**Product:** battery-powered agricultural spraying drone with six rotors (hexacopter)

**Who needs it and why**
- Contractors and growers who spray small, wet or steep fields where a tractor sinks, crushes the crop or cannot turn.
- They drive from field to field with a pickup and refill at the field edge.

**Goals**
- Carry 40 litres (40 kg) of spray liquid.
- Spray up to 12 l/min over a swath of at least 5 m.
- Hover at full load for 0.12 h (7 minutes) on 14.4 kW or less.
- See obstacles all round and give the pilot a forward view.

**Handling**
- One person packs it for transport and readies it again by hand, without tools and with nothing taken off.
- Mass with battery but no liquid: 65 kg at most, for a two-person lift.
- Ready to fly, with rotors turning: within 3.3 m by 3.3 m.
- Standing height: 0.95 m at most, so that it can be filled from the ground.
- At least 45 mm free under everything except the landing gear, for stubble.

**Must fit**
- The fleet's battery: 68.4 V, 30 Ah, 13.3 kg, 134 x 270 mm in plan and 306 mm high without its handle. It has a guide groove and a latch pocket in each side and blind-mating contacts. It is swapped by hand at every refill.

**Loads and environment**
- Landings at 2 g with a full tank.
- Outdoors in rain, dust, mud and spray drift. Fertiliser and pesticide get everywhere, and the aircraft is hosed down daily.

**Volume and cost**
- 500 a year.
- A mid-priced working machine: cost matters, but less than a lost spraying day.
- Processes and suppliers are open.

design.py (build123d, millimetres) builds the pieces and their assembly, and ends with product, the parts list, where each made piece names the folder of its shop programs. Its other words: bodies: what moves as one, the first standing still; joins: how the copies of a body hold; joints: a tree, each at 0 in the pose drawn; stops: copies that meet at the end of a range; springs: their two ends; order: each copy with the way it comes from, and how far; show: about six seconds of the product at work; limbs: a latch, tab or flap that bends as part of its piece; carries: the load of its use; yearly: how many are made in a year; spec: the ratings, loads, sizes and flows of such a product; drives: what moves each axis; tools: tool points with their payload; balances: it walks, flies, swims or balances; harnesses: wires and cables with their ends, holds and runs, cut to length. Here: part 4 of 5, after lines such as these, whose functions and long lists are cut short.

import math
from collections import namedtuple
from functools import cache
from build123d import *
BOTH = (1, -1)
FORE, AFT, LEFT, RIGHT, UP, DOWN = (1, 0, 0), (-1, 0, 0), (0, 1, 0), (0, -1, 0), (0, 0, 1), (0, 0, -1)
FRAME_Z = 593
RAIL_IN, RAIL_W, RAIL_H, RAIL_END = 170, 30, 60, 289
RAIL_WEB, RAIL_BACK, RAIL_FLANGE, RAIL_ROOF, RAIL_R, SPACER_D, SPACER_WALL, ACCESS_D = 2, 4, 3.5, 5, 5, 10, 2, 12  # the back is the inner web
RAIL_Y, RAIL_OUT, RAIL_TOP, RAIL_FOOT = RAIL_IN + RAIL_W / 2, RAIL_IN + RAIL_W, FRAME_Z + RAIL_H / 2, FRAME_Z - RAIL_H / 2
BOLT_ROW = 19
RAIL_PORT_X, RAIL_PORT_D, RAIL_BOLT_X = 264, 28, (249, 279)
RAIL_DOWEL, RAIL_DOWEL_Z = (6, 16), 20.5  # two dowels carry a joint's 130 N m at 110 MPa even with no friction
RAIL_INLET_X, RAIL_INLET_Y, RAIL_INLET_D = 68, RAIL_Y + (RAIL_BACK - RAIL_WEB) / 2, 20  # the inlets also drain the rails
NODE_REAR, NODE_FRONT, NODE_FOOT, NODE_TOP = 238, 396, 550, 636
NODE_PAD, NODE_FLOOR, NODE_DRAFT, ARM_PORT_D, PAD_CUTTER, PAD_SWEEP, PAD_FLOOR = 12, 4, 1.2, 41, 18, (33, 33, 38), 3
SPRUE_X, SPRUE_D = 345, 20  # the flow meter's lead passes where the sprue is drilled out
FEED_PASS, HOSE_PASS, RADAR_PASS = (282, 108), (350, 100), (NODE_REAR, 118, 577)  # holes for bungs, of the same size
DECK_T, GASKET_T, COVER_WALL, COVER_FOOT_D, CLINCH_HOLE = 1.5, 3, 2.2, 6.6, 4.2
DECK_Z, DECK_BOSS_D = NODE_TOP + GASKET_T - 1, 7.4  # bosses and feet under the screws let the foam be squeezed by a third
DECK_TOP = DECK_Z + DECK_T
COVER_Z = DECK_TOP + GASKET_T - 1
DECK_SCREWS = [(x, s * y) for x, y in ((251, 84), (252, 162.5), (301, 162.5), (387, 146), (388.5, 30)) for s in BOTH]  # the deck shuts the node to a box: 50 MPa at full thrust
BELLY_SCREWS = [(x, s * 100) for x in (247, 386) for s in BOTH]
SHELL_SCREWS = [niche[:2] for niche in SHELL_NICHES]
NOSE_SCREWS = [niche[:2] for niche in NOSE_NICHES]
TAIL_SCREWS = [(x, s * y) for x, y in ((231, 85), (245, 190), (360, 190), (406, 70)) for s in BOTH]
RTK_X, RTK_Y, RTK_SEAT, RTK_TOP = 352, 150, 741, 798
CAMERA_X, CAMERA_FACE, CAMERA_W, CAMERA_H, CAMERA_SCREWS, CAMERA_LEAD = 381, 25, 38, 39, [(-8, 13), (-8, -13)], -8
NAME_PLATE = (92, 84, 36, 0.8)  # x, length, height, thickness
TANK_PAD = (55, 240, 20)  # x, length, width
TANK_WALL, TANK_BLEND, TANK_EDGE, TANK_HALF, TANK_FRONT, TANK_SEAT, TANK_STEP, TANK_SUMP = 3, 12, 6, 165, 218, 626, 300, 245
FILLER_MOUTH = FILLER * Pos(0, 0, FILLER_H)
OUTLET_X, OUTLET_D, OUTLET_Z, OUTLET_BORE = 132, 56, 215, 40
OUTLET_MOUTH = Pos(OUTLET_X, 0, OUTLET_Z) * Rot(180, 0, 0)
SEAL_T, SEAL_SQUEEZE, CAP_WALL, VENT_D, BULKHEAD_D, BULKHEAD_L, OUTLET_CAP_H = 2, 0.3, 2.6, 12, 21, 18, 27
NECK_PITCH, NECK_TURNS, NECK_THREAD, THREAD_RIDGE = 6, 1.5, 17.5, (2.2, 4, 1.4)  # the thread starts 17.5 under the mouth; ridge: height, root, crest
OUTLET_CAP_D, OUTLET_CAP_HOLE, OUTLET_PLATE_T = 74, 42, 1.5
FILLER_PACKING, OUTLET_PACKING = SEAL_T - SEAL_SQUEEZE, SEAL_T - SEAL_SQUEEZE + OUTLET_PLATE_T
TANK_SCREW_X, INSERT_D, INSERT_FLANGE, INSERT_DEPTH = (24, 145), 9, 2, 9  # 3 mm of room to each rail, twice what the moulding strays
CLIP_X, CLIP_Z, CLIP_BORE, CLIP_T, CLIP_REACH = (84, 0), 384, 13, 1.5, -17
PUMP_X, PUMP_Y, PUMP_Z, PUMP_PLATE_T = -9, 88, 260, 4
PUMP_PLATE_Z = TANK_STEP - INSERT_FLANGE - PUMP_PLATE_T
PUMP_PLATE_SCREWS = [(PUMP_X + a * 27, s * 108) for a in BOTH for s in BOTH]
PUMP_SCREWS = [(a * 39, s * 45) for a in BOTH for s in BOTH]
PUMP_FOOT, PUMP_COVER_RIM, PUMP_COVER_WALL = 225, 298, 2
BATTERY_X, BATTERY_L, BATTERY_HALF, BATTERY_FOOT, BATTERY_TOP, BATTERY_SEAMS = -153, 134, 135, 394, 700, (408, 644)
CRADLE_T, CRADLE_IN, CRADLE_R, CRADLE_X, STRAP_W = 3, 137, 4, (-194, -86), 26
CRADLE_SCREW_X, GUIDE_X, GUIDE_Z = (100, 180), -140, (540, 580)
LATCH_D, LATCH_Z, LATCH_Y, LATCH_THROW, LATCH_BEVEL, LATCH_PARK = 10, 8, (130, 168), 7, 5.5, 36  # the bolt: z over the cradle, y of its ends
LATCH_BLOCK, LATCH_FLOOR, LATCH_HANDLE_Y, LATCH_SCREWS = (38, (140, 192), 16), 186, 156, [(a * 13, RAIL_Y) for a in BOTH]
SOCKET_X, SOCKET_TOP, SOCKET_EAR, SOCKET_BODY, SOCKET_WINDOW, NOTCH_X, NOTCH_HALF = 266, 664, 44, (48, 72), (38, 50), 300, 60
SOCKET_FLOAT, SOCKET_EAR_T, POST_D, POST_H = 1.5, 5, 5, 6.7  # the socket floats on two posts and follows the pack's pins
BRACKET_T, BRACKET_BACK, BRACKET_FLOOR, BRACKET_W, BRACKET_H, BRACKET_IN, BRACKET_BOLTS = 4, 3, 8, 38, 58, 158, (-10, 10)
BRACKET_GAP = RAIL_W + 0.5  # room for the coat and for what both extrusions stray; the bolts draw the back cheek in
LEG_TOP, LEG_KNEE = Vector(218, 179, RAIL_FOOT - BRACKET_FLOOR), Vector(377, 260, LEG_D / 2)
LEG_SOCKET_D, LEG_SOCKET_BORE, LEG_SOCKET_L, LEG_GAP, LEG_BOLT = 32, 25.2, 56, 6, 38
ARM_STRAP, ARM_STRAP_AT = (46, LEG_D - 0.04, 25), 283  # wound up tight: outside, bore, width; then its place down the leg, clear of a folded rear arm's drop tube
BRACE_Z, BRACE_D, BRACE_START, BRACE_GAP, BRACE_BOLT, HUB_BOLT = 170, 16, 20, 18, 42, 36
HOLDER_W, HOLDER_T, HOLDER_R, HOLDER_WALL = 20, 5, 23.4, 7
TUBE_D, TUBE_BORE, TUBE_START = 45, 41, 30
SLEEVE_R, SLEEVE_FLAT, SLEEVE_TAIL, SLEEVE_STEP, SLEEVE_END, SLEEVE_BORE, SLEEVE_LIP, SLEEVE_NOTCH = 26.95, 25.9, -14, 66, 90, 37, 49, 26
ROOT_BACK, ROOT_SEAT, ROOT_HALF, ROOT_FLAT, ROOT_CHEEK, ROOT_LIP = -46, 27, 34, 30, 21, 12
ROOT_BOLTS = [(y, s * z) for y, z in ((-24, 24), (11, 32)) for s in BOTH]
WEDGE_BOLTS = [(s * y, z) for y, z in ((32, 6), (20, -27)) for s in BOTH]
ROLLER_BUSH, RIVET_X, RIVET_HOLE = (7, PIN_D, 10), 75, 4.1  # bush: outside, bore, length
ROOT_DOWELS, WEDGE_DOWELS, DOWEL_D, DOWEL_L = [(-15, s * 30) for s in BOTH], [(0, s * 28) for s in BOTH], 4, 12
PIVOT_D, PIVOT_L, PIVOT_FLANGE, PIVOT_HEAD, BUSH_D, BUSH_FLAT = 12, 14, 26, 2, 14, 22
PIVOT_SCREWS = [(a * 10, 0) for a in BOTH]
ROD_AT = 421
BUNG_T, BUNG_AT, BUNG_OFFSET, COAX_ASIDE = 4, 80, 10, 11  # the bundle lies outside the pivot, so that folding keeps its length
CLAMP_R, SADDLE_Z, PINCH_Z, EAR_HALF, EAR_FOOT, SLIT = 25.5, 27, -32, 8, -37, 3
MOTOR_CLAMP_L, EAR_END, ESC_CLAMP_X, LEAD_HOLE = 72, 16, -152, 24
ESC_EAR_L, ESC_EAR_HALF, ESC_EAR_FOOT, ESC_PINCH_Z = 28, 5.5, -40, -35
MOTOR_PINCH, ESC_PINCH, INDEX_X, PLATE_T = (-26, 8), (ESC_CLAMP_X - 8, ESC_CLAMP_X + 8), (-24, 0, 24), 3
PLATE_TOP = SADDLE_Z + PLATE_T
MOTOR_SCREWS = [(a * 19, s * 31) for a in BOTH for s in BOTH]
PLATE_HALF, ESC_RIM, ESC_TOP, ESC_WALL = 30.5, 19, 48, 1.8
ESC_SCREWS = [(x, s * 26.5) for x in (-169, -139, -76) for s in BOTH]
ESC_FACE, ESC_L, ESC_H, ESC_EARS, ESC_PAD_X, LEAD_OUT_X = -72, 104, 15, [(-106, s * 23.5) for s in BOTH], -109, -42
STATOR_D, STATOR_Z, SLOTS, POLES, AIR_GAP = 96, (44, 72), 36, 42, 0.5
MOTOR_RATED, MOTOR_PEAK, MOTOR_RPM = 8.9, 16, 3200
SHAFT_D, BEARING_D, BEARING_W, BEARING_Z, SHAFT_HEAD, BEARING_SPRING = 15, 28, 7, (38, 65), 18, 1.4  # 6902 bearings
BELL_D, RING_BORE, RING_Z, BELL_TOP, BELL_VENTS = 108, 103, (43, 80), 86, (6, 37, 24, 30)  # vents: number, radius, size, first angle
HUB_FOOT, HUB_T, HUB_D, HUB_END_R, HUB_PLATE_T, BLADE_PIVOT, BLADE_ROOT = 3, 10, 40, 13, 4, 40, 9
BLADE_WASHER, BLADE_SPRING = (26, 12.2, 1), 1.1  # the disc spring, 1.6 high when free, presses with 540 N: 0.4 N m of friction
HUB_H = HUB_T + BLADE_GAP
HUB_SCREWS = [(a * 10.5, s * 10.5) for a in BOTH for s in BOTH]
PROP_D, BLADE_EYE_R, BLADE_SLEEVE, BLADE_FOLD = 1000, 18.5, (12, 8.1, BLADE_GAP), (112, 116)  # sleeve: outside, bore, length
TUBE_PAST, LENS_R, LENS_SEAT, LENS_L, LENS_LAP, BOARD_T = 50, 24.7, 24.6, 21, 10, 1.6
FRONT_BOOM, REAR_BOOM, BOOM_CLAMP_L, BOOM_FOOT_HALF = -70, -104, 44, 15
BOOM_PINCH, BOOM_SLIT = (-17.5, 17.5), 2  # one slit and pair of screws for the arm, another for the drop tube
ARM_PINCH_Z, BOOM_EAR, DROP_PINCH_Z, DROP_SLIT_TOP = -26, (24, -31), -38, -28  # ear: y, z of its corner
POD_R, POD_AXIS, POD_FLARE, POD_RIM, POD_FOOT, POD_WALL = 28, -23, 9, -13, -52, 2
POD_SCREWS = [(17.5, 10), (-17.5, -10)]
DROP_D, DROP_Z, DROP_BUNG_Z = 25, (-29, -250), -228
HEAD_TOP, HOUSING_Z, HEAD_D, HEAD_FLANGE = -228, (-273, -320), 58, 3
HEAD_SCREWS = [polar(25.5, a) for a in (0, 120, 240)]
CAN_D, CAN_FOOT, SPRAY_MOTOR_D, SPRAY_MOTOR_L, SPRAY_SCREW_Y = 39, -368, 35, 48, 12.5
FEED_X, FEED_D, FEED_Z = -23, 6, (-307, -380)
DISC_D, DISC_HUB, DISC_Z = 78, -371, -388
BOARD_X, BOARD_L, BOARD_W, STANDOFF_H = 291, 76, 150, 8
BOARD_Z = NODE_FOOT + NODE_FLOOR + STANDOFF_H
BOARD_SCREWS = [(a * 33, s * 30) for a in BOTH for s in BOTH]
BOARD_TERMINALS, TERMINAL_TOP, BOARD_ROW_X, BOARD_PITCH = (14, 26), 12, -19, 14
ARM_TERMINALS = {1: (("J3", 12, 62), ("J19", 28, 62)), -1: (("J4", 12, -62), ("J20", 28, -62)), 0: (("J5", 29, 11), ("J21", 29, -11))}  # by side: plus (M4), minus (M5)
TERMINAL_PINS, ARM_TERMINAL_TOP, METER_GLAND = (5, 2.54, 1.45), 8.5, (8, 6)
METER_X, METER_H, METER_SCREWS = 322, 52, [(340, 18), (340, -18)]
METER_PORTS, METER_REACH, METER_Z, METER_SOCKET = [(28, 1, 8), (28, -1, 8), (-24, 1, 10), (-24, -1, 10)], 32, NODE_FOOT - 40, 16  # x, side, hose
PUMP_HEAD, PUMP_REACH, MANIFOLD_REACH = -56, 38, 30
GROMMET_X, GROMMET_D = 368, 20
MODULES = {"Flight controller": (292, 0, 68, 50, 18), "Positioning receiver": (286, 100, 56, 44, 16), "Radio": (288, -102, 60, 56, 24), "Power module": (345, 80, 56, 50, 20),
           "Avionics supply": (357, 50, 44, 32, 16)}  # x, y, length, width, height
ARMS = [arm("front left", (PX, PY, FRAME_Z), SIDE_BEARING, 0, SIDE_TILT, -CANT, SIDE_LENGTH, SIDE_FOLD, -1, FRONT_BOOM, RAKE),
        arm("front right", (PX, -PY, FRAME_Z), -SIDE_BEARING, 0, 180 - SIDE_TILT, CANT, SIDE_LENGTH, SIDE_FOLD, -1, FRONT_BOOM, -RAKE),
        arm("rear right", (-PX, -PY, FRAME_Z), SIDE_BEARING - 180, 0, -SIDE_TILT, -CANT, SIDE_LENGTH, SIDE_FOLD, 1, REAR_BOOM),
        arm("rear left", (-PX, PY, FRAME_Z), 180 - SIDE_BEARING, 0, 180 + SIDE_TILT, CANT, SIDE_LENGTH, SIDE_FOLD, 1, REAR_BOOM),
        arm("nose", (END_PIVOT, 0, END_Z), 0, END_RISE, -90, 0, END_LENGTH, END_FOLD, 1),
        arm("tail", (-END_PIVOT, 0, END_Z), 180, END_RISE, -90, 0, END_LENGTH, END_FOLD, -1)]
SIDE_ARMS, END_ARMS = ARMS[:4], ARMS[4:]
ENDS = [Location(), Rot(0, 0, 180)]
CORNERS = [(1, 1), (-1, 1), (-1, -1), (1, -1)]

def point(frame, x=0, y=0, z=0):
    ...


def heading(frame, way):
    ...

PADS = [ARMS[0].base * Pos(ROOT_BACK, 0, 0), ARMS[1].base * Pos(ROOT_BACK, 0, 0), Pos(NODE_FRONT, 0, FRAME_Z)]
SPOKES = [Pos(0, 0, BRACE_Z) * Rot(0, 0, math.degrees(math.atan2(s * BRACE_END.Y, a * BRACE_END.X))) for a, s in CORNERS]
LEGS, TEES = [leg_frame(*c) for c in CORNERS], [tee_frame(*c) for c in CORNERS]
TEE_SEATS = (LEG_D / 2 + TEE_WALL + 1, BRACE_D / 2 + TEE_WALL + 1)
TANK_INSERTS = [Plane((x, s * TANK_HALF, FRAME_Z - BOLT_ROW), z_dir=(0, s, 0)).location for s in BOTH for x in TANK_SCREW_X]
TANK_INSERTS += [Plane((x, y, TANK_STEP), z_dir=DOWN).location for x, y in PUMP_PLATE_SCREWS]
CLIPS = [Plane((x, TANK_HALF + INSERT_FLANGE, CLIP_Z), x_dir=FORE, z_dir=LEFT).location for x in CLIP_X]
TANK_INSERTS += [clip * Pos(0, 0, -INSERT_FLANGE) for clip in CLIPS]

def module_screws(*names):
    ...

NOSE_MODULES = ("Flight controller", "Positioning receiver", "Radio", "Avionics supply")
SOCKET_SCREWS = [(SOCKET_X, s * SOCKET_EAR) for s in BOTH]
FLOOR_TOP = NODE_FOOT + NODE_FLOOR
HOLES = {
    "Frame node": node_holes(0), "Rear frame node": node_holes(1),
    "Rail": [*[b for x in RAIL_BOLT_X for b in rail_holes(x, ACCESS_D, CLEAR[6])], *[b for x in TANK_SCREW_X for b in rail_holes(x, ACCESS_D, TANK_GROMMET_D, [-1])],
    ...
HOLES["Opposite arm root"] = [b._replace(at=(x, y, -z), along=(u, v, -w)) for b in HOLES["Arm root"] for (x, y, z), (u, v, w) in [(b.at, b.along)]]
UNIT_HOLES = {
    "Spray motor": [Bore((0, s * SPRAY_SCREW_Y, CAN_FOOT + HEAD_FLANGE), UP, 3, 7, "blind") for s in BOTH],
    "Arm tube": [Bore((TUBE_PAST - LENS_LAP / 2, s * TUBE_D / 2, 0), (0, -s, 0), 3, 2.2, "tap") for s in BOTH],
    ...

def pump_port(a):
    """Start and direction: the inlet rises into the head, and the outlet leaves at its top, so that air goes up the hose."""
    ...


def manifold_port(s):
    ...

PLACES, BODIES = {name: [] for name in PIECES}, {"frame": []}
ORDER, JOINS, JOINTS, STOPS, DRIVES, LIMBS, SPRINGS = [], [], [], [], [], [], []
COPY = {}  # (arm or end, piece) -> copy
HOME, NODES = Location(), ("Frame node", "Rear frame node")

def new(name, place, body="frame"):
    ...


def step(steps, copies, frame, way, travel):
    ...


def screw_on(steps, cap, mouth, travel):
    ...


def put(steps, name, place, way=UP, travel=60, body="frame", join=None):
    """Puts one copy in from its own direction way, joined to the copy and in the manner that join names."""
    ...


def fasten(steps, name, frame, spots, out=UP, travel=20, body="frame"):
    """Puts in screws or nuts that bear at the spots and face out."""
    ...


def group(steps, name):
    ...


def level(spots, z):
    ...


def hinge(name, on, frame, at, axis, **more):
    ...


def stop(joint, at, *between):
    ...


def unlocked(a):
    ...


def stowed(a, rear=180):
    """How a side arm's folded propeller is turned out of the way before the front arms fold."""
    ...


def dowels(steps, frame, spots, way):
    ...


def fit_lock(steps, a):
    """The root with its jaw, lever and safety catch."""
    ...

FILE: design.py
def fit_frame():
    inside = RAIL_IN + RAIL_BACK
    for k, end in enumerate(ENDS):
        bench = group(ORDER, f"node {k + 1}")
        node = put(bench, NODES[k], end)
        for s in BOTH:
            pins = fasten(bench, "Rail dowel", end, [(RAIL_PORT_X, s * (inside - RAIL_DOWEL[1]), FRAME_Z + z * RAIL_DOWEL_Z) for z in BOTH], (0, s, 0))
            JOINS.extend([pin, node, "press"] for pin in pins)
        step(ORDER, [f"@node {k + 1}"], HOME, RIGHT, 60)
        put(ORDER, "Rail", end, LEFT)
    for k, end in enumerate(ENDS, 1):
        spots = [(a * x, FRAME_Z + z * BOLT_ROW) for a in BOTH for x in RAIL_BOLT_X for z in BOTH]
        fasten(ORDER, "Rail screw", end, [(x, inside, z) for x, z in spots], LEFT, 50)
        plug_rail(k, spots)
        fasten(ORDER, "Rail spacer", end, [(x, inside, FRAME_Z + z * BOLT_ROW) for x in (0, *(a * LEG_TOP.X + x for a in BOTH for x in BRACKET_BOLTS)) for z in BOTH], LEFT, 40)
        for a in BOTH:
            cap = new("Rail cap", end * Plane.YZ.location * Pos(RAIL_Y, FRAME_Z, a * (RAIL_END - BUNG_T / 2) - BUNG_T / 2))
            ORDER.append({"put": [cap], "path": [tuple(heading(end, move)) for move in ((a * (BUNG_T + 0.2), 0, 0), (0, 40, 0))]})
            JOINS.append([cap, f"Rail-{k}", "press"])
    for a in BOTH:
        put(ORDER, "Rail grommet", Pos(a * RAIL_INLET_X, RAIL_INLET_Y, RAIL_FOOT + RAIL_FLANGE), DOWN, 20)
    for end in ENDS:
        dowels(ORDER, end * PADS[2], WEDGE_DOWELS, FORE)
    for a in ARMS:
        if a in SIDE_ARMS:
            dowels(ORDER, a.hinge * Pos(ROOT_BACK, 0, 0), ROOT_DOWELS, FORE)
        fit_lock(group(ORDER, f"{a.name} root"), a)
        step(ORDER, [f"@{a.name} root"], a.hinge if a in SIDE_ARMS else ENDS[END_ARMS.index(a)], FORE, 60)
        if a in SIDE_ARMS:
            fasten(ORDER, "Root screw", a.hinge, [(ROOT_BACK - NODE_PAD, y, z) for y, z in ROOT_BOLTS], AFT, 29)
    for end in ENDS:
        fasten(ORDER, "Wedge screw", end * PADS[2], [(-NODE_PAD, y, z) for y, z in WEDGE_BOLTS], AFT, 29)


def plug_rail(number, spots):
    plugs = fasten(ORDER, "Rail plug", ENDS[number - 1], [(x, RAIL_OUT, z) for x, z in spots], LEFT)
    JOINS.extend([plug, f"Rail-{number}", "press"] for plug in plugs)


def passes(k):
    """The bungs through which cables and hoses enter a node: piece and place, with z pointing in."""
    end, (x, y) = ENDS[k], FEED_PASS
    port = lambda s: Plane((BOTH[k] * RAIL_PORT_X, s * (RAIL_IN - NODE_PAD + BUNG_T), FRAME_Z), z_dir=(0, -s, 0)).location
    found = {"pump": ("Pump bung", port(1)), "supply": ("Supply bung", port(-1)), "feed": ("Feed bung", Pos(BOTH[k] * x, y, NODE_FOOT)), "meter": ("Hose bung", end * Pos(SPRUE_X, 0, NODE_FOOT)),
             **{s: ("Hose bung", end * Pos(HOSE_PASS[0], s * HOSE_PASS[1], NODE_FOOT)) for s in BOTH}}
    return found if k else found | {"radar": ("Lead bung", Pos(RADAR_PASS) * Pos(1.2, 0, 0) * Rot(0, 90, 0))}


def fit_landing_gear():
    for k, (end, s) in enumerate(zip(ENDS, BOTH)):
        side = group(ORDER, f"skid {k + 1}")
        skid = put(side, "Skid", end)
        put(side, "Arm strap", LEGS[2 * k + 1] * Pos(0, 0, -ARM_STRAP_AT), UP, 300, join=(skid, "press"))  # ties the folded nose or tail arm
        brackets = []
        for (a, _), leg in zip(CORNERS[2 * k:], LEGS[2 * k:2 * k + 2]):
            brackets.append(Pos(a * LEG_TOP.X, s * RAIL_OUT, RAIL_FOOT) * end)
            name = f"leg bracket {len(PLACES['Leg bracket']) + 1}"
            bench = group(side, name)
            put(bench, "Leg socket", leg, DOWN, join=(put(bench, "Leg bracket", brackets[-1]), "weld"))
            step(side, ["@" + name], leg, UP, 70)
            fasten(side, "Leg screw", leg, [(0, a * s * LEG_SOCKET_D / 2, -LEG_BOLT)], (0, a * s, 0), 45)
            fasten(side, "Leg nut", leg, [(0, -a * s * LEG_SOCKET_D / 2, -LEG_BOLT)], (0, -a * s, 0))
        step(ORDER, [f"@skid {k + 1}"], end, DOWN, 80)
        for place in brackets:
            fasten(ORDER, "Bracket screw", place, [(x, BRACKET_T, RAIL_H / 2 + z * BOLT_ROW) for x in BRACKET_BOLTS for z in BOTH], LEFT, 50)
            fasten(ORDER, "Leg nut", place, [(x, -BRACKET_GAP - BRACKET_BACK, RAIL_H / 2 + z * BOLT_ROW) for x in BRACKET_BOLTS for z in BOTH], RIGHT)
    cross = group(ORDER, "braces")
    put(cross, "Radar", Pos(0, 0, BRACE_Z - TEE_SEATS[1]))
    put(cross, "Radar hub", Pos(0, 0, BRACE_Z) * Rot(180, 0, 0), DOWN)
    for k, spoke in enumerate(SPOKES):
        put(cross, "Cross brace" if k % 2 else "Brace", spoke)
    put(cross, "Radar hub", Pos(0, 0, BRACE_Z))
    fasten(cross, "Brace screw", HOME, [point(p, HUB_BOLT, 0, TEE_SEATS[1]) for p in SPOKES], UP, 35)
    step(ORDER, ["@braces"], HOME, DOWN, 220)
    for tee in TEES:
        put(ORDER, "Brace clamp", tee, UP, 30)
        put(ORDER, "Brace clamp back", tee, DOWN, 30)
        for name, x, seat in zip(("Tee screw", "Brace screw"), (0, BRACE_BOLT), TEE_SEATS):
            fasten(ORDER, name, tee, [(x, 0, seat)], UP, 45)
        fasten(ORDER, "Tee nut", tee, [(x, 0, -seat) for x, seat in zip((0, BRACE_BOLT), TEE_SEATS)], DOWN)


def fit_node_insides():
    for k, end in enumerate(ENDS):
        meter = put(ORDER, "Flow meter", end * Pos(METER_X, 0, NODE_FOOT), DOWN)
        for key, (name, place) in passes(k).items():
            COPY[k, key] = put(ORDER, name, place, UP, 20, join=(f"{NODES[k]}-1", "press"))
        put(ORDER, "Meter plug", Plane((BOTH[k] * (METER_X + METER_PORTS[2][0]), -METER_REACH, METER_Z), z_dir=RIGHT).location, UP, 30, join=(meter, "press"))
        fasten(ORDER, "Meter screw", end, level(METER_SCREWS, FLOOR_TOP))
        board = end * Pos(BOARD_X, 0, BOARD_Z)
        fasten(ORDER, "Board standoff", board, level(BOARD_SCREWS, -STANDOFF_H))
        put(ORDER, "Distribution board", board, UP, 100)
        fasten(ORDER, "Board screw", board, level(BOARD_SCREWS, 2))
    camera = Pos(CAMERA_X, 0, NODE_FOOT)
    step(ORDER, [new("Camera", camera), new("Camera lens", camera * Pos(CAMERA_FACE + 2, 0, -20) * Rot(0, 90, 0))], HOME, DOWN, 50)
    fasten(ORDER, "Camera screw", camera, level(CAMERA_SCREWS, PAD_FLOOR), UP, 10)


def fit_motor(steps, a):
    fixed, rotor = f"{a.name} arm", f"{a.name} rotor"
    base = put(steps, "Motor base", a.tip, body=fixed)
    for z, way in zip(BEARING_Z, (DOWN, UP)):
        rings = [new("Bearing outer ring", a.tip * Pos(0, 0, z), fixed), new("Bearing inner ring", a.tip * Pos(0, 0, z), rotor)]
        step(steps, rings, a.tip, way, 25)
        if way == DOWN:
            JOINS.append([rings[0], base, "press"])
            put(steps, "Bearing spring", a.tip * Pos(0, 0, BEARING_Z[1] - BEARING_SPRING), body=fixed)
            put(steps, "Bearing spacer", a.tip * Pos(0, 0, z + BEARING_W), body=rotor)
    stator, COPY[a.name, "winding"] = new("Motor stator", a.tip, fixed), new("Motor winding", a.tip, fixed)
    step(steps, [stator, COPY[a.name, "winding"]], a.tip, UP, 50)
    JOINS.append([stator, base, "glue"])
    bench = group(steps, f"{a.name} bell")
    bell = put(bench, "Motor bell", a.tip, body=rotor)
    put(bench, "Motor shaft", a.tip, UP, 60, rotor, (bell, "press"))
    magnets = put(bench, "Motor rotor", a.tip, DOWN, 60, rotor, (bell, "glue"))
    step(steps, [f"@{a.name} bell"], a.tip, UP, 60)
    put(steps, "Shaft washer", a.tip * Pos(0, 0, BEARING_Z[0] - 1.6), DOWN, 20, rotor)
    fasten(steps, "Shaft screw", a.tip, [(0, 0, BEARING_Z[0] - 1.6)], DOWN, 25, rotor)
    hinge(rotor, fixed, a.tip, (0, 0, STATOR_Z[0]), UP)
    DRIVES.append({"joint": rotor, "by": [stator, magnets], "rated": MOTOR_RATED, "peak": MOTOR_PEAK, "speed": MOTOR_RPM * 6})


def fit_spray_head(steps, a, drop):
    fixed, disc = f"{a.name} arm", f"{a.name} spray disc"
    can = put(steps, "Motor can", a.boom, body=fixed)
    motor = [new("Spray motor", a.boom, fixed), new("Spray motor shaft", a.boom, disc)]
    step(steps, motor, a.boom, UP, 90)
    fasten(steps, "Head screw", a.boom, [(0, s * SPRAY_SCREW_Y, CAN_FOOT) for s in BOTH], DOWN, body=fixed)
    pipe = put(steps, "Feed pipe", a.boom * Pos(FEED_X, 0, FEED_Z[0]), UP, 70, fixed, (can, "glue"))
    put(steps, "Hose ferrule", a.boom * Pos(FEED_X, 0, HOUSING_Z[1]), UP, 30, fixed, (pipe, "crimp"))
    put(steps, "Head housing", a.boom, body=fixed)
    fasten(steps, "Head screw", a.boom, level(HEAD_SCREWS, HOUSING_Z[1] - HEAD_FLANGE), DOWN, body=fixed)
    put(steps, "Spray disc", a.boom, DOWN, body=disc)
    fasten(steps, "Disc nut", a.boom, [(0, 0, DISC_Z)], DOWN, body=disc)
    put(steps, "Head cap", a.boom, body=fixed, join=(drop, "glue"))
    fasten(steps, "Head screw", a.boom, level(HEAD_SCREWS, HOUSING_Z[0] + HEAD_FLANGE), body=fixed)
    hinge(disc, fixed, a.boom, (0, 0, CAN_FOOT), UP)
    DRIVES.append({"joint": disc, "by": motor, "rated": 0.04, "peak": 0.1, "speed": 15000 * 6})


def fit_arm(a):
    body = f"{a.name} arm"
    steps = group(ORDER, body)
    tube = put(steps, "Short arm tube" if a in END_ARMS else f"{a.name.capitalize()} arm tube", a.tip, body=body)
    if a in SIDE_ARMS:
        COPY[a.name, "bung"] = put(steps, "Side arm bung", a.hinge * Pos(BUNG_AT, 0, 0) * Rot(0, 90, 0), DOWN, 70, body, (tube, "press"))
    sleeve = COPY[a.name, "sleeve"] = put(steps, "Arm sleeve", a.hinge, AFT, 80, body, (tube, "glue"))
    pivots = [a.hinge * Rot(roll, 0, 0) for roll in (0, 180)]
    for pivot in pivots:
        put(steps, "Hinge bush", pivot * Pos(0, 0, SLEEVE_FLAT), UP, 15, body, (sleeve, "press"))
        put(steps, "Arm rivet", pivot * Pos(RIVET_X, 0, SLEEVE_LIP / 2), UP, 15, body, (tube, "stake"))  # set in the wet epoxy: it clocks the tube and backs up the bond
    if a in ARMS[:2]:
        put(steps, "Rod antenna", a.tip * Pos(ROD_AT - a.length, 0, 0), FORE, 420, body, (tube, "clamp"))
    put(steps, "Controller clamp", a.tip, FORE, 250, body, (tube, "clamp"))
    if a.boom:
        boom = put(steps, "Boom clamp", a.boom, FORE, 200, body, (tube, "clamp"))
    put(steps, "Motor clamp", a.tip, FORE, 100, body, (tube, "clamp"))
    for s in BOTH:
        fasten(steps, "Index screw", a.tip, [(x, s * CLAMP_R, 0) for x in INDEX_X], (0, s, 0), body=body)
        if a.boom:
            fasten(steps, "Index screw", a.boom, [(0, s * CLAMP_R, 0)], (0, s, 0), body=body)
    fasten(steps, "Pinch screw", a.tip, [(x, EAR_HALF, PINCH_Z) for x in MOTOR_PINCH], LEFT, body=body)
    for name, s in (("Collar screw", 1), ("Collar nut", -1)):
        fasten(steps, name, a.tip, [(x, s * ESC_EAR_HALF, ESC_PINCH_Z) for x in ESC_PINCH], (0, s, 0), 25, body)
    put(steps, "Motor plate", a.tip * Pos(0, 0, SADDLE_Z), body=body)
    fit_motor(group(steps, f"{a.name} motor"), a)
    step(steps, [f"@{a.name} motor"], a.tip, UP, 40)
    fasten(steps, "Motor screw", a.tip, level(MOTOR_SCREWS, SADDLE_Z - 4), DOWN, body=body)
    controller = put(steps, "Speed controller", a.tip, body=body)
    fasten(steps, "Short controller screw", a.tip, level(ESC_EARS, PLATE_TOP + 2), body=body)
    put(steps, "Heat pad", a.tip * Pos(ESC_PAD_X, 0, PLATE_TOP + ESC_H), body=body, join=(controller, "glue"))
    put(steps, "Controller cover", a.tip, body=body)
    for name, spots in (("Controller screw", ESC_SCREWS[:4]), ("Short controller screw", ESC_SCREWS[4:])):
        fasten(steps, name, a.tip, level(spots, PLATE_TOP + ESC_WALL), travel=40, body=body)
    lamp = a.tip * Pos(TUBE_PAST, 0, 0) * Rot(0, 90, 0)
    put(steps, "Lamp board", lamp, body=body, join=(tube, "glue"))  # bedded in silicone, which also seals the tube's end
    put(steps, "Lamp lens", lamp, body=body)  # its shoulder bears on the board
    for s in BOTH:
        fasten(steps, "Lens screw", lamp, [(0, s * LENS_SEAT, -LENS_LAP / 2)], (0, s, 0), body=body)
    if a.boom:
        fasten(steps, "Boom pinch screw", a.boom, [(x, -BOOM_FOOT_HALF, ARM_PINCH_Z) for x in BOOM_PINCH], RIGHT, 50, body)
        drop = put(steps, "Drop tube", a.boom * Pos(0, 0, DROP_Z[1]), DOWN, 40, body, (boom, "clamp"))
        fasten(steps, "Boom screw", a.boom, [(x, BOOM_FOOT_HALF, DROP_PINCH_Z) for x in BOOM_PINCH], LEFT, 50, body)
        put(steps, "Front pod" if a in ARMS[:2] else "Rear pod", a.boom, DOWN, 250, body)
        fasten(steps, "Pod screw", a.boom, level(POD_SCREWS, POD_FOOT), DOWN, body=body)
        put(steps, "Boom bung", a.boom * Pos(0, 0, DROP_BUNG_Z), DOWN, 40, body, (drop, "press"))
        fit_spray_head(group(steps, f"{a.name} head"), a, drop)
        step(steps, [f"@{a.name} head"], a.boom, DOWN, 60)
    step(ORDER, ["@" + body], a.hinge, FORE, 100)
    for pivot in pivots:
        put(ORDER, "Pivot pin", pivot * Pos(0, 0, ROOT_HALF), UP, 25)
        fasten(ORDER, "Pivot screw", pivot, level(PIVOT_SCREWS, ROOT_HALF + PIVOT_HEAD))
    port = COPY[a.name, "port"] = (ENDS[END_ARMS.index(a)] * PADS[2] if a in END_ARMS else a.hinge * Pos(ROOT_BACK, 0, 0)) * Pos(-NODE_PAD, 0, 0)
    node = f"{NODES[port.position.X < 0]}-1"
    COPY[a.name, "grommet"] = put(ORDER, "End arm bung" if a in END_ARMS else "Side arm bung", port * Rot(0, 90, 0), DOWN, 20, join=(node, "press"))
    first = unlocked(a) | BLADES_FOLDED
    if a in ARMS[:2]:  # the rear arm folds out of the boom's way
        rear = SIDE_ARMS[-1 - ARMS.index(a)]
        first |= unlocked(rear) | stowed(a) | stowed(rear) | {f"{rear.name} arm": a.fold}
    # The shoe holds the arm only when it is spread; folded, a side arm snaps into its soft clip and a nose or tail arm hangs until its strap is tied
    hinge(body, "frame", a.hinge, (0, 0, 0), UP, range=[0, a.fold], after=first, holds_by=[COPY[a.name, "shoe"], sleeve])
    stop(body, 0, sleeve, COPY[a.name, "root"])
    if a in END_ARMS:
        stop(body, a.fold, sleeve, COPY[a.name, "buffer"])


def fit_propeller(a):
    rotor, washer = f"{a.name} rotor", BLADE_WASHER[2]
    bench = group(ORDER, f"{a.name} propeller")
    hub = a.tip * Pos(0, 0, BELL_TOP) * Rot(0, 0, 90)
    put(bench, "Propeller hub", hub, body=rotor)
    for k, s in enumerate(BOTH, 1):
        seat = a.tip * Rot(0, 0, 90 * s) * Pos(BLADE_PIVOT, 0, BELL_TOP + HUB_T)
        put(bench, "Blade sleeve", seat, body=rotor)
        put(bench, "Blade washer", seat, body=rotor)
        blade = put(bench, "Propeller blade CCW" if a.sense > 0 else "Propeller blade CW", seat * Pos(0, 0, washer + BLADE_ROOT / 2), body=f"{a.name} blade {k}")
        stack = [put(bench, name, seat * Pos(0, 0, BLADE_ROOT + n * washer), body=rotor) for n, name in enumerate(("Blade washer", "Blade shim", "Blade spring"), 1)]
        back, forth = BLADE_FOLD[::s * a.sense]
        hinge(f"{a.name} blade {k}", rotor, seat, (0, 0, BLADE_ROOT / 2), (0, 0, s), range=[-back, forth], holds_by=[stack[0], blade])
    put(bench, "Hub plate", hub * Pos(0, 0, HUB_H), body=rotor)
    pivots = [(s * BLADE_PIVOT, 0) for s in BOTH]
    fasten(bench, "Blade bolt", hub, level(pivots, HUB_H + HUB_PLATE_T), UP, 40, rotor)
    fasten(bench, "Blade nut", hub, level(pivots, HUB_FOOT), DOWN, body=rotor)
    step(ORDER, [f"@{a.name} propeller"], hub, UP, 40)
    fasten(ORDER, "Hub screw", hub, level(HUB_SCREWS, HUB_H + HUB_PLATE_T), UP, 40, rotor)


def fit_tank():
    for k, s in enumerate(BOTH, 1):
        put(ORDER, "Tank pad", Pos(TANK_PAD[0], s * (RAIL_Y - 2), RAIL_TOP), join=(f"Rail-{k}", "glue"))
        fasten(ORDER, "Tank grommet", HOME, [(x, s * RAIL_IN, FRAME_Z - BOLT_ROW) for x in TANK_SCREW_X], (0, -s, 0))
        put(ORDER, "Name plate", Plane((NAME_PLATE[0], s * RAIL_OUT, FRAME_Z), x_dir=FORE, z_dir=(0, s, 0)).location, join=(f"Rail-{k}", "glue"))
    steps = group(ORDER, "tank")
    tank = put(steps, "Tank", HOME)
    for place in TANK_INSERTS:
        put(steps, "Tank insert", place, UP, 15, join=(tank, "weld"))
    bench = group(steps, "outlet")
    put(bench, "Outlet cap", OUTLET_MOUTH * Pos(0, 0, OUTLET_PACKING))
    put(bench, "Outlet plate", Pos(OUTLET_X, 0, OUTLET_SEAT - OUTLET_PLATE_T))
    put(bench, "Outlet seal", Pos(OUTLET_X, 0, OUTLET_SEAT))
    put(bench, "Manifold seal", Pos(OUTLET_X, 0, OUTLET_SEAT - OUTLET_PLATE_T - SEAL_T), DOWN)
    put(bench, "Outlet manifold", MANIFOLD, DOWN)
    put(bench, "Outlet strainer", Pos(OUTLET_X, 0, OUTLET_Z))
    screw_on(steps, "@outlet", OUTLET_MOUTH, 110)
    put(steps, "Pump plate", Pos(PUMP_X, 0, PUMP_PLATE_Z), DOWN)
    fasten(steps, "Plate screw", HOME, level(PUMP_PLATE_SCREWS, PUMP_PLATE_Z), DOWN)
    for piece, (name, place) in zip(PUMP_PIECES, PUMPS.items()):
        pump = [new(piece, place), new("Pump impeller", place, name)]
        step(steps, pump, HOME, DOWN, 60)
        fasten(steps, "Pump screw", place, level(PUMP_SCREWS, PUMP_PLATE_Z - PUMP_Z - 4), DOWN)
        hinge(name, "frame", place, (0, 0, 0), LEFT)
        DRIVES.append({"joint": name, "by": pump, "rated": 0.25, "peak": 0.5, "speed": 3000 * 6})
    put(steps, "Pump cover", HOME, DOWN, 90)
    for place in PUMPS.values():
        fasten(steps, "Pump screw", place, [Vector(b.at) - (0, 0, PUMP_COVER_WALL) for b in UNIT_HOLES["Pump"]], DOWN)
    step(ORDER, ["@tank"], HOME, UP, 480)
    for k, (end, s) in enumerate(zip(ENDS, BOTH), 1):
        fasten(ORDER, "Tank screw", HOME, [(x, s * (TANK_HALF + INSERT_FLANGE), FRAME_Z - BOLT_ROW) for x in TANK_SCREW_X], (0, s, 0), 50)
        plug_rail(k, [(s * x, FRAME_Z - BOLT_ROW) for x in TANK_SCREW_X])
        put(ORDER, "Arm holder", end * Plane.YZ.location * Pos(RAIL_OUT, FRAME_Z, 0), FORE)
        fasten(ORDER, "Holder screw", end, [(0, RAIL_OUT + HOLDER_T, FRAME_Z + z * BOLT_ROW) for z in BOTH], LEFT, 50)
    for place in CLIPS:
        put(ORDER, "Hose clip", place, UP, 30)
        fasten(ORDER, "Plate screw", place, [(0, 0, 2 * CLIP_T)])
    lid, mouth = group(ORDER, "filler cap"), FILLER_MOUTH * Pos(0, 0, FILLER_PACKING)
    cap = put(lid, "Filler cap", mouth, body="filler cap")
    seal = put(lid, "Filler seal", mouth * Pos(0, 0, -SEAL_T), DOWN, body="filler cap", join=(cap, "press"))
    put(lid, "Cap vent", mouth * Pos(0, 0, CAP_WALL), body="filler cap", join=(cap, "snap"))
    screw_on(ORDER, "@filler cap", mouth, 30)
    hinge("filler cap", "frame", mouth, (0, 0, 0), UP, type="screw", pitch=NECK_PITCH, range=[0, 1620], comes_out=True, holds_by=[seal, tank])


def fit_covers():
    for end, name, modules, screws in zip(ENDS, ("Nose", "Tail"), (NOSE_MODULES, ("Power module",)), (NOSE_SCREWS, TAIL_SCREWS)):
        put(ORDER, "Node gasket", end * Pos(0, 0, NODE_TOP), UP, 180)
        bench = group(ORDER, f"{name} deck".lower())
        put(bench, f"{name} deck", end * Pos(0, 0, DECK_Z))
        for hole in HOLES[f"{name} deck"]:
            put(bench, "Deck nut", end * Pos(*hole.at[:2], DECK_Z) * Rot(180, 0, 0), UP, 10, join=(f"{name} deck-1", "press"))
        put(bench, "Deck grommet", end * Pos(GROMMET_X, 0, DECK_TOP))  # neutral silicone, which is not drawn, fills it round the cables
        for unit_name in modules:
            put(bench, unit_name, end * Pos(*MODULES[unit_name][:2], DECK_TOP))
        fasten(bench, "Module screw", end, level(module_screws(*modules), DECK_TOP + 2))
        if name == "Tail":
            put(bench, "Socket gasket", end * Pos(SOCKET_X, 0, DECK_TOP), join=("Tail deck-1", "glue"))
            put(bench, "Battery socket", end * Pos(SOCKET_X, 0, 0))
            fasten(bench, "Socket post", end, level(SOCKET_SCREWS, DECK_TOP))
            fasten(bench, "Socket screw", end, level(SOCKET_SCREWS, DECK_TOP + POST_H))
        step(ORDER, [f"@{name} deck".lower()], HOME, UP, 180)
        fasten(ORDER, "Deck screw", end, level(DECK_SCREWS, DECK_TOP))
        put(ORDER, f"{name} gasket", end * Pos(0, 0, DECK_TOP), UP, 180)
        if name == "Nose":
            bench = group(ORDER, "nose cover")
            put(bench, "Nose cover", end)
            for s in BOTH:
                put(bench, "Positioning antenna", Pos(RTK_X, s * RTK_Y, RTK_SEAT))
            fasten(bench, "Antenna nut", HOME, [(RTK_X, s * RTK_Y, RTK_SEAT - COVER_WALL) for s in BOTH], DOWN, 110)
            step(ORDER, ["@nose cover"], HOME, UP, 180)
        else:
            put(ORDER, "Tail cover", end, UP, 100)
        fasten(ORDER, "Cover screw", end, level(screws, COVER_Z + COVER_WALL))
        lower, spots = ("Nose shell", SHELL_SCREWS) if name == "Nose" else ("Belly cover", BELLY_SCREWS)
        put(ORDER, lower, end, DOWN, 100)
        fasten(ORDER, "Belly screw", end, level(spots, NODE_FOOT - COVER_WALL), DOWN)


def fit_battery():
    bench = group(ORDER, "cradle")
    put(bench, "Battery cradle", HOME)
    for end, s in zip(ENDS, BOTH):
        put(bench, "Battery guide", Pos(GUIDE_X, s * CRADLE_IN, 0) * end, RIGHT)
        fasten(bench, "Guide screw", HOME, [(GUIDE_X, s * (CRADLE_IN + CRADLE_T), z) for z in GUIDE_Z], (0, s, 0), 12)
    step(ORDER, ["@cradle"], HOME, UP, 400)
    top = RAIL_TOP + CRADLE_T
    fasten(ORDER, "Cradle screw", HOME, [(-x, s * RAIL_Y, top) for x in CRADLE_SCREW_X for s in BOTH])
    put(ORDER, "Battery", HOME, UP, 400, "battery")
    latches = ("left battery latch", "right battery latch")
    for name, end in zip(latches, ENDS):
        place, bench = Pos(GUIDE_X, 0, top) * end, group(ORDER, name)
        axis = place * Pos(0, 0, LATCH_Z)
        housing = put(bench, "Latch housing", place)
        spring = put(bench, "Latch spring", axis * Pos(0, LATCH_FLOOR, 0) * Rot(90, 0, 0))
        bolt = put(bench, "Battery latch", axis, RIGHT, body=name)
        handle, = fasten(bench, "Latch handle", axis, [(0, LATCH_HANDLE_Y, 12)], body=name)
        JOINS.append([handle, bolt, "glue"])  # thread lock, as its head stands clear of the housing
        step(ORDER, ["@" + name], place, LEFT, 80)
        fasten(ORDER, "Latch screw", place, level(LATCH_SCREWS, LATCH_BLOCK[2]), UP, 30)
        hinge(name, "frame", axis, (0, LATCH_HANDLE_Y, 0), LEFT, type="turn-slide", range={"slide": [0, LATCH_THROW], "turn": [0, LATCH_PARK]}, after={f"{name}.slide": LATCH_THROW})
        for at in (0, LATCH_THROW):
            stop(f"{name}.slide", at, handle, housing)
        SPRINGS.append({"copy": spring, "from": ["frame", tuple(point(axis, 0, LATCH_FLOOR))], "to": [name, tuple(point(axis, 0, LATCH_Y[1]))]})
    hinge("battery", "frame", HOME, (BATTERY_X, 0, FRAME_Z), UP, type="slide", range=[0, 330], comes_out=True, holds_by="hand", after={f"{name}.slide": LATCH_THROW for name in latches})


OUTLET_SEAT = OUTLET_Z - SEAL_T + SEAL_SQUEEZE
MANIFOLD = Pos(OUTLET_X, 0, OUTLET_SEAT - OUTLET_PLATE_T - SEAL_T + SEAL_SQUEEZE)
PUMPS = {name: Pos(PUMP_X, s * PUMP_Y, PUMP_Z) * end for name, end, s in zip(("left pump", "right pump"), ENDS, BOTH)}
PUMP_PIECES = ("Pump", "Right pump")
BLADES_FOLDED = {f"{a.name} blade {k}": 90 for a in ARMS for k in (1, 2)}

fit_frame()
fit_landing_gear()
fit_node_insides()
for each in ARMS:
    fit_arm(each)
fit_tank()
fit_covers()
fit_battery()
for each in ARMS:
    fit_propeller(each)


# Wiring and hoses
# VBAT, 68.4 V, 210 A in hover at full load, 440 A for seconds: battery (own fuse and switch) > socket > a pair of 25 mm2 to each board's 250 A terminals.
#   Each board: three pairs of 85 A terminals > speed controllers, 34 A each (73 at full thrust) > three phases to the motor, 38 A (sensorless);
#   J9, J10 > spray motors, 1 A, J11 > pump, 1.5 A, and J18 > the converter on the deck, each behind a 3 A fuse.
# AV12: avionics supply (front J18) > flight controller > receiver, and radio > camera. Nothing wet hangs on it.
# +12V, 3 A: power module > rear J18 > J12 > front board. J14 > flow meters (0.5 A fuse), front J15 > radar (1.5 A fuse),
#   front J13 > the flight controller's second input. Each lamp takes 12 V, 70 mA from its speed controller.
# Throttles: six PWM lines, flight controller > front J16, three of them on by J17 to rear J16; J6, J7, J8 > the controllers' opto-couplers.
# CAN, 250 kbit/s, which bears stubs of 6 m, serves only spray motors, pumps, flow meters, radar and battery (rear J15).
#   The float switch goes to the left pump's driver. The remote control disarms the motors; the battery's switch cuts everything.

HARNESSES = []

CUT = {  # free lengths of the runs
    "rear supply": [158, 135], "battery data": [105], "front supply": [158, 235, 170, 575, 205, 150, 150, 175], "phases": [30], "lamp": [245],
    "front": [120, 115, 175, 162, 91, 100, 105, 140, 403, 53, 88, 455], "rear": [120, 115, 175, 170, 91, 100, 103, 140, 368, 53, 88, 455], "end": [70, 68, 165, 440],
    "front left aerial": [340, 150, 375], "front right aerial": [350, 150, 370], "suction": [103], "meter": [115], "float": [155],
    "left pump": [335, 295, 425, 75, 114, 150], "right pump": [325, 415, 435, 75, 114, 225], "radar": [130, 112, 102, 90, 112, 112, 175, 210],
    "power module": [200], "avionics": [175], "avionics feed": [44], "controller": [185], "throttles": [195],
    "positioning receiver": [50], "radio": [45], "camera": [215], "left antenna": [160], "right antenna": [305],
}
SIGNAL, TWISTED = "AWG26 silicone", "twisted"
BATTERY_BRANCHES = ("HEAD_A", "HEAD_B", "PUMP")  # their sockets have five pins, so that no 12 V lead fits them


def spot(frame, x=0, y=0, z=0):
    return [round(c, 1) for c in point(frame, x, y, z)]


def end_on(copy, by, frame, at, out, row=None, **more):
    return {"on": copy, "by": by, "at": spot(frame, *at), "out": tuple(heading(frame, out)), **({"row": tuple(heading(frame, row))} if row else {}), **more}


def socket(k, ref, **more):
    return {"board": f"Distribution board-{k + 1}", "ref": ref, "keyed": "numbered sleeve", **more}


def hold(frame, at, along, **more):
    return {"at": spot(frame, *at), "along": tuple(heading(frame, along)), **more}


def through_bung(k, key, slant=None):
    """slant: the way that a stiff hose leans in the soft bung."""
    return hold(passes(k)[key][1], (0, 0, BUNG_T / 2), UP, by=COPY[k, key]) | ({"along": slant} if slant else {})


def lug(k, ref, size, x, y, top, out, **more):
    return {"board": f"Distribution board-{k + 1}", "ref": ref, "by": f"ring M{size}", "at": spot(ENDS[k], BOARD_X + x, y, BOARD_Z + top), "out": tuple(heading(ENDS[k], out)), "row": UP, **more}


def harness(name, kind, after, ends, runs, wires=(), cables=(), holds=None):
    """runs: (from, points on the way, to), with a cover as a fourth; their free lengths are those of this kind in CUT."""
    laid = [{"via": [start, length, *points, stop], **dict(zip(["cover"], cover))} for (start, points, stop, *cover), length in zip(runs, CUT.get(kind) or [0] * 20)]
    HARNESSES.append({"name": name, "after": after, "ends": ends, "holds": holds or {}, "runs": laid, "wires": list(wires), "cables": list(cables)})


def bus_pair(a, b):
    return [["CANH", f"{a}.1", f"{b}.1", f"{SIGNAL} yellow", 0.05], ["CANL", f"{a}.2", f"{b}.2", f"{SIGNAL} green", 0.05]]


def bus_and_supply(a, b, net, amps, size="AWG24 silicone"):
    return [*bus_pair(a, b), ["GND", f"{a}.3", f"{b}.3", f"{size} black", amps], [net, f"{a}.4", f"{b}.4", f"{size} red", amps]]


def four_cores(a, b, cores, pins="1234"):
    """pins: where the cores lie at end a."""
    return {"kind": "4x0.25 twisted-pair cable", "d": 4.2, "from": a, "to": b, "cores": [[net, pin, far, *more] for pin, far, (net, *more) in zip(pins, "1234", cores)]}


def bus_cable(a, b, net, amps):
    return four_cores(a, b, [("CANH", "yellow", 0.05), ("CANL", "green", 0.05), ("GND", "black", amps), (net, "red", amps)], "1235" if net in BATTERY_BRANCHES else "1234")


def hose(a, b, d):
    return {"kind": f"black PU hose {d}x{HOSES[d]}", "d": d, "from": a, "to": b}


def coax(a, b):
    return {"kind": "coax RG178", "d": 1.8, "from": a, "to": b}


def wire_arm(a, n):
    k, s, (throttle, head) = ARM_SOCKETS[n - 1]
    end, esc, kind, last = ENDS[k], f"Speed controller-{n}", a.name.split()[0] if s else "end", f"Pivot screw-{4 * n}"
    harness(f"{a.name} phases", "phases", esc, {"motor": end_on(f"Motor winding-{n}", "lead", a.tip, (LEAD_OUT_X, 0, PLATE_TOP + 5.5), AFT, LEFT, pitch=5.5),
                                                "esc": end_on(esc, "solder", a.tip, (ESC_FACE, 0, PLATE_TOP + 5.5), FORE, LEFT, pitch=5.5)},
            [("motor", [], "esc", "bonded")], [[net, f"motor.{i}", f"esc.{i}", f"AWG10 silicone {colour}", 38] for i, (net, colour) in enumerate(zip("UVW", ("blue", "yellow", "orange")), 1)])
    harness(f"{a.name} lamp", "lamp", esc, {"esc": end_on(esc, "lead", a.tip, (ESC_CLAMP_X + 8, 0, PLATE_TOP), DOWN, LEFT, pitch=1.5),
                                            "lamp": {"board": f"Lamp board-{n}", "ref": "J1", "out": tuple(heading(a.tip, AFT))}},
            [("esc", [spot(a.tip, *p) for p in ((-130, 0, 14), (-90, 12, 10), (-50, -12, 10), (-15, 12, 8), (15, -10, 4))], "lamp", TWISTED)],
            [["+12V", "esc.1", "lamp.1", f"{SIGNAL} red", 0.07], ["GND", "esc.2", "lamp.2", f"{SIGNAL} black", 0.07]])
    ends = {"esc": end_on(esc, "lead", a.tip, (ESC_CLAMP_X - 2, 0, PLATE_TOP), DOWN, LEFT, pitch=4), "throttle": socket(k, throttle),
            **{name: lug(k, ref, size, x, y, ARM_TERMINAL_TOP, (0.2, 0.9 * s, 0.3) if s else (0.95, 0, 0.3), mm2=6) for name, size, (ref, x, y) in zip(("plus", "minus"), (4, 5), ARM_TERMINALS[s])}}
    holds = {"port": hold(COPY[a.name, "port"], (BUNG_T / 2, -BUNG_OFFSET * abs(s), 0), FORE, by=COPY[a.name, "grommet"], after=COPY[a.name, "grommet"])}
    runs = [("plus", [], "port"), ("minus", [], "port"), ("throttle", [spot(end, *p) for p in (((284, 84 * s, 606), (338, 138 * s, 602)) if s else ((280, 46, 604), (345, 16, 602)))], "port", TWISTED)]
    wires = [["GND", "minus.1", "esc.1", "AWG10 silicone black", 34], ["VBAT", "plus.1", "esc.4", "AWG10 silicone red", 34],
             [THROTTLES[throttle], "throttle.1", "esc.2", f"{SIGNAL} white", 0.01], ["RTN", "throttle.2", "esc.3", f"{SIGNAL} grey", 0.01]]
    cables = []
    if not s:
        runs += [("port", [spot(a.hinge, 40), spot(a.tip, -200)], "esc", "braid")]
    else:
        ends |= {"head": socket(k, head), "disc": end_on(f"Spray motor-{n}", "M12 4", a.boom, (6, 0, CAN_FOOT + HEAD_FLANGE + SPRAY_MOTOR_L), UP, LEFT, fitted_in_place=True, after=f"Feed pipe-{n}"),
                 "valve": end_on(f"Flow meter-{k + 1}", "fitting", end, (METER_X + METER_PORTS[0][0], s * METER_REACH, METER_Z), (0, s, 0)),
                 "feed": end_on(f"Feed pipe-{n}", "fitting", a.boom, (FEED_X, 0, FEED_Z[0]), UP, after=f"Feed pipe-{n}")}
        holds |= {"floor": through_bung(k, s), "fork": hold(a.tip, (-240, 0, 0), FORE), "drop": hold(a.boom, (0, 0, DROP_BUNG_Z + BUNG_T / 2), DOWN, by=f"Boom bung-{n}", after=f"Boom bung-{n}"),
                  "tube": hold(a.hinge, (BUNG_AT + BUNG_T / 2, -BUNG_OFFSET, 0), FORE, by=COPY[a.name, "bung"], after=COPY[a.name, "bung"])}
        runs += [("head", [spot(end, 292, 68 * s, 596), spot(end, 332, 130 * s, 596)], "port"), ("valve", [], "floor"), ("floor", [], "port"), ("fork", [], "esc"), ("port", [], "tube", "braid"),
                 ("fork", [spot(a.tip, ESC_CLAMP_X, 0, -3), spot(a.boom, -22, 0, 2), spot(a.boom, 1, 0, -30), spot(a.boom, 3, 0, -70)], "drop", "ties"), ("drop", [], "disc"), ("drop", [], "feed"),
                 ("tube", [], "fork", "braid")]
        cables += [hose("valve", "feed", 8), bus_cable("head", "disc", "HEAD_A" if s > 0 else "HEAD_B", 1)]
    harness(f"{a.name} arm", kind, last, ends, runs, wires, cables, holds)


def wire_aerial(a, n, s):
    ends = {"radio": end_on("Radio-1", "SMA", HOME, module_face("Radio", 1, 0, 6 * s - 14), FORE, after=DECKS_ON[0], keyed="numbered sleeve", fitted_in_place=True),
            "rod": end_on(f"Rod antenna-{n}", "lead", a.tip, (ROD_AT - a.length, 0, -TUBE_D / 2), UP)}
    holds = {name: hold(frame, (x + BUNG_T / 2, -BUNG_OFFSET, -COAX_ASIDE), FORE, by=COPY[a.name, piece], after=COPY[a.name, piece])
             for name, frame, x, piece in (("port", COPY[a.name, "port"], 0, "grommet"), ("tube", a.hinge, BUNG_AT, "bung"))}
    way = [[366 - 5 * s, -85, 654], [GROMMET_X + 4, 3 * s - 14, 656], [GROMMET_X + 4, 3 * s, 632], [358, 50 * s, 615], [352, 135 * s, 600]]
    harness(f"{a.name} aerial", f"{a.name} aerial", f"Pivot screw-{4 * n}", ends, [("radio", way, "port"), ("port", [], "tube"), ("tube", [spot(a.base, 250, 12, 6), spot(a.base, ROD_AT - 25, 12, 6), spot(a.tip, ROD_AT - a.length - 1, 2, -11)], "rod")],
            (), [coax("radio", "rod")], holds)


def module_face(name, a, s, aside=0):
    """The middle of a module's front, rear or side face, or a place beside it."""
    x, y, length, width, height = MODULES[name]
    return x + a * length / 2 + abs(s) * aside, y + s * width / 2 + abs(a) * aside, DECK_TOP + height / 2 + 1


def wire_supply():
    tail, last, (x, y) = ENDS[1], "Board screw-8", BOARD_TERMINALS
    lugs = lambda k, out: {name: lug(k, ref, 6, x, s * y, TERMINAL_TOP, out, mm2=25) for name, ref, s in (("plus", "J1", 1), ("minus", "J2", -1))}  # tubular lugs
    clamps = lambda at, out, row: end_on("Battery socket-1", "ferrule", tail, at, out, row, pitch=12, mm2=25, amps=300)
    pair = [["VBAT", "socket.1", "plus.1", "25 mm2 silicone red", 105], ["GND", "socket.2", "minus.1", "25 mm2 silicone black", 105]]
    harness("rear supply", "rear supply", last, {"socket": clamps((SOCKET_X + SOCKET_WINDOW[0] / 2 - SOCKET_FLOAT, 0, 628), FORE, RIGHT), **lugs(1, (0.9, 0, 0.4))},
            [("socket", [spot(tail, 330, 22 * s, 626), spot(tail, 356, 36 * s, 604)], name) for name, s in (("plus", 1), ("minus", -1))], pair)
    harness("battery data", "battery data", last, {"board": socket(1, "J15"), "socket": end_on("Battery socket-1", "JST GH 2", tail, (SOCKET_X - 10, 0, NODE_TOP - 16), DOWN, FORE)},
            [("board", [spot(tail, 268, -48, 592)], "socket", TWISTED)], bus_pair("board", "socket"))
    rail = [[a * 215, -RAIL_INLET_Y - 2, FRAME_Z] for a in BOTH[::-1]]
    lines = [(f"PWM{n + 3}>PWM{n}", colour, 0.01) for n, colour in enumerate(("white", "blue", "violet"), 1)]
    harness("front supply", "front supply", last,
            {"socket": clamps((SOCKET_X, SOCKET_WINDOW[1] / 2 - SOCKET_FLOAT, 628), LEFT, FORE), **lugs(0, (0, -0.7, 0.7)), "rear": socket(1, "J12"), "front": socket(0, "J12"),
             "throttles in": socket(1, "J16"), "throttles out": socket(0, "J17")},
            [("socket", [], "aft"), ("rear", [spot(tail, 286, -10, 610), spot(tail, 284, 70, 612)], "aft"), ("throttles in", [spot(tail, 264, 40, 604), spot(tail, 266, 110, 596)], "aft"), ("aft", rail, "fore", "ties"),
             ("fore", [[296, -50, 608]], "plus"), ("fore", [], "minus"), ("fore", [[272, -70, 604]], "front"), ("fore", [[262, -90, 606], [260, -36, 606]], "throttles out")],
            pair, [bus_cable("rear", "front", "+12V", 2), four_cores("throttles out", "throttles in", [*lines, ("RTN", "grey", 0.03)])],
            {"aft": through_bung(1, "supply"), "fore": through_bung(0, "supply")})


def wire_decks():
    def up(k, start, x, y, *beyond):
        """From a socket through the deck's grommet, at x and y from its centre."""
        return [spot(ENDS[k], *p) for p in ((290, start, 608), (345, y, 614), (GROMMET_X + x, y, 632), (GROMMET_X + x, y, 647), *beyond)]

    leads = lambda *rows: [[net, f"board.{pin}", f"module.{pin}", f"AWG22 silicone {colour}", amps] for net, pin, colour, amps in rows]
    harness("power module", "power module", DECKS_ON[1],
            {"board": socket(1, "J18", after="Board screw-8"), "module": end_on("Power module-1", "JST XH 3", ENDS[1], module_face("Power module", 0, -1, 12), RIGHT, FORE)},
            [("board", up(1, 0, -4, 0), "module", TWISTED)], leads(("GND", 1, "black", 2.2), ("+12V", 2, "orange", 2.2), ("DECK", 3, "red", 0.5)))
    harness("avionics", "avionics", DECKS_ON[0],
            {"board": socket(0, "J18", after="Board screw-8"), "module": end_on("Avionics supply-1", "JST XH 3", HOME, module_face("Avionics supply", 0, -1, 10), RIGHT, FORE)},
            [("board", up(0, 8, -1, 4.5), "module", TWISTED)], leads(("GND", 1, "black", 0.3), ("DECK", 3, "red", 0.3)))
    harness("avionics feed", "avionics feed", DECKS_ON[0],
            {"module": end_on("Avionics supply-1", "JST XH 2", HOME, module_face("Avionics supply", -1, 0, 10), AFT, LEFT),
             "fc": end_on("Flight controller-1", "JST XH 2", HOME, module_face("Flight controller", 0, 1, 20), LEFT, FORE)},
            [("module", [], "fc", TWISTED)], [[net, f"module.{pin}", f"fc.{pin}", f"AWG22 silicone {colour}", 1.25] for net, pin, colour in (("GND", 1, "black"), ("AV12", 2, "orange"))])
    harness("flight controller", "controller", DECKS_ON[0],
            {"board": socket(0, "J13", after="Board screw-8"), "fc": end_on("Flight controller-1", "JST PH 4", HOME, module_face("Flight controller", 1, 0, 13), FORE, LEFT)},
            [("board", up(0, -6, -4.5, 2), "fc", TWISTED)], bus_and_supply("board", "fc", "+12V", 1.25))
    harness("throttles", "throttles", DECKS_ON[0],
            {"board": socket(0, "J16", after="Board screw-8"), "fc": end_on("Flight controller-1", "JST GH 8", HOME, module_face("Flight controller", 1, 0, -13), FORE, LEFT)},
            [("board", up(0, 1, -4, -2.5), "fc", TWISTED)],
            [[net, f"board.{pin}", f"fc.{pin}", f"{SIGNAL} {colour}", 0.03] for pin, (net, colour) in enumerate(zip(THROTTLE_PINS, ("white", "blue", "violet", "grey") * 2), 1)])
    for name, s, amps in (("Positioning receiver", 1, 0.2), ("Radio", -1, 0.85)):
        harness(name.lower(), name.lower(), DECKS_ON[0], {"fc": end_on("Flight controller-1", "JST GH 4", HOME, module_face("Flight controller", 0, s), (0, s, 0), FORE),
                                                             "unit": end_on(f"{name}-1", "JST GH 4", HOME, module_face(name, 0, -s), (0, -s, 0), FORE)},
                [("fc", [], "unit", TWISTED)], bus_and_supply("fc", "unit", "AV12", amps, SIGNAL))
    harness("camera", "camera", DECKS_ON[0], {"camera": end_on("Camera-1", "lead", HOME, (CAMERA_X + CAMERA_LEAD, 0, NODE_FOOT), UP),
                                                 "radio": end_on("Radio-1", "JST GH 6", HOME, module_face("Radio", 1, 0, 14), FORE, LEFT)},
            [("camera", [[370, -16, 590], [GROMMET_X + 0.5, -5, 636], [360, -30, 660]], "radio")], cables=[{"kind": "camera cable", "d": 3, "from": "camera", "to": "radio", "amps": 0.2}])
    for n, (side, s, way) in enumerate((("left", 1, [[372, 100, 655], [350, 125, 680]]), ("right", -1, [[352, 50, 672], [346, -60, 682], [350, -128, 680]])), 1):
        harness(f"{side} positioning antenna", f"{side} antenna", DECKS_ON[0],
                {"antenna": end_on(f"Positioning antenna-{n}", "lead", HOME, (RTK_X, s * RTK_Y, RTK_SEAT - 10), DOWN),
                 "receiver": end_on("Positioning receiver-1", "SMA", HOME, module_face("Positioning receiver", 1, 0, 13 * s), FORE, keyed="numbered sleeve")},
                [("receiver", way, "antenna")], cables=[coax("receiver", "antenna")])


def wire_spraying(k, name, s):
    """The left pump feeds the front heads, the right pump the rear ones; both hoses rise all the way, round the tank's back and up its left side, to the left rail."""
    end, pump, meter, at_pump = ENDS[k], f"{PUMP_PIECES[k]}-1", f"Flow meter-{k + 1}", Pos(PUMP_X, s * PUMP_Y, PUMP_Z)
    port = lambda start, way: end_on(pump, "fitting", at_pump * Pos(0, s * PUMP_HEAD, 0), start + way * PUMP_REACH, way)
    harness(f"{name} suction", "suction", "Pump screw-8",
            {"tank": end_on("Outlet manifold-1", "fitting", MANIFOLD * Pos(0, 0, -16), manifold_port(s) * MANIFOLD_REACH, manifold_port(s)), "pump": port(*pump_port(1))},
            [("tank", [], "pump")], cables=[hose("tank", "pump", 12)])
    harness(f"{name} flow meter", "meter", "Board screw-8", {"board": socket(k, "J14"), "meter": end_on(meter, "lead", end, (SPRUE_X, 0, NODE_FOOT + METER_GLAND[1]), UP, FORE, pitch=1.5)},
            [("board", [spot(end, *p) for p in ((284, 16, 592), (330, 0, 590))], "meter", TWISTED)], bus_and_supply("board", "meter", "METER", 0.1))
    ends = {"outlet": port(*pump_port(-1)), "driver": end_on(pump, "M12 4", at_pump, (-30, 20 * s, 0), AFT, LEFT), "board": socket(k, "J11"),
            "meter": end_on(meter, "fitting", HOME, (s * (METER_X + METER_PORTS[2][0]), METER_REACH - METER_SOCKET, METER_Z), LEFT)}
    clip = point(CLIPS[k], CLIP_REACH, 0, CLIP_BORE / 2 + CLIP_T)
    holds = {"clip": hold(HOME, clip, UP, by=f"Hose clip-{k + 1}", after=f"Hose clip-{k + 1}"), "node": through_bung(k, "pump", (0.3 * s, -1, -0.1)), "floor": through_bung(k, "feed", (0, 0.35, 1))}
    rising = [[-82, 65, 288], [-68, 150, 300], [0, 184, 315]] if s > 0 else [[-92, 0, 294], [-100, 90, 316], [-62, 165, 336]]
    runs = [("outlet", rising, "clip"), ("driver", [[-102, 135, 266], [-70, 178, 285], [10, 194, 310]] if s > 0 else [[-106, -80, 272], [-112, 90, 306], [-62, 178, 328]], "clip"),
            ("clip", [[s * (RAIL_INLET_X - 2), RAIL_Y, RAIL_FOOT - 30], [s * RAIL_INLET_X, RAIL_INLET_Y, RAIL_FOOT + 6], [s * 120, RAIL_INLET_Y, 606], [s * 225, RAIL_Y + 5, FRAME_Z]], "node"),
            ("node", [], "floor"), ("floor", [], "meter"), ("node", [[s * 268, 100, 606]], "board")]
    if s > 0:
        harness("float switch", "float", "Pump screw-8", {"float": end_on("Outlet manifold-1", "lead", MANIFOLD, (0, 20, -10), LEFT), "pump": end_on(pump, "M5 3", at_pump, (30, 10, 0), FORE, LEFT)},
                [("float", [], "pump")], cables=[{"kind": "2x0.14 cable", "d": 3, "from": "float", "to": "pump", "cores": [["LEVEL", "1", "1", "white", 0.01], ["GND", "2", "3", "brown", 0.01]]}])
    harness(name, name, "Holder screw-4", ends, runs, (), [hose("outlet", "meter", 10), bus_cable("board", "driver", "PUMP", 1.5)], holds)
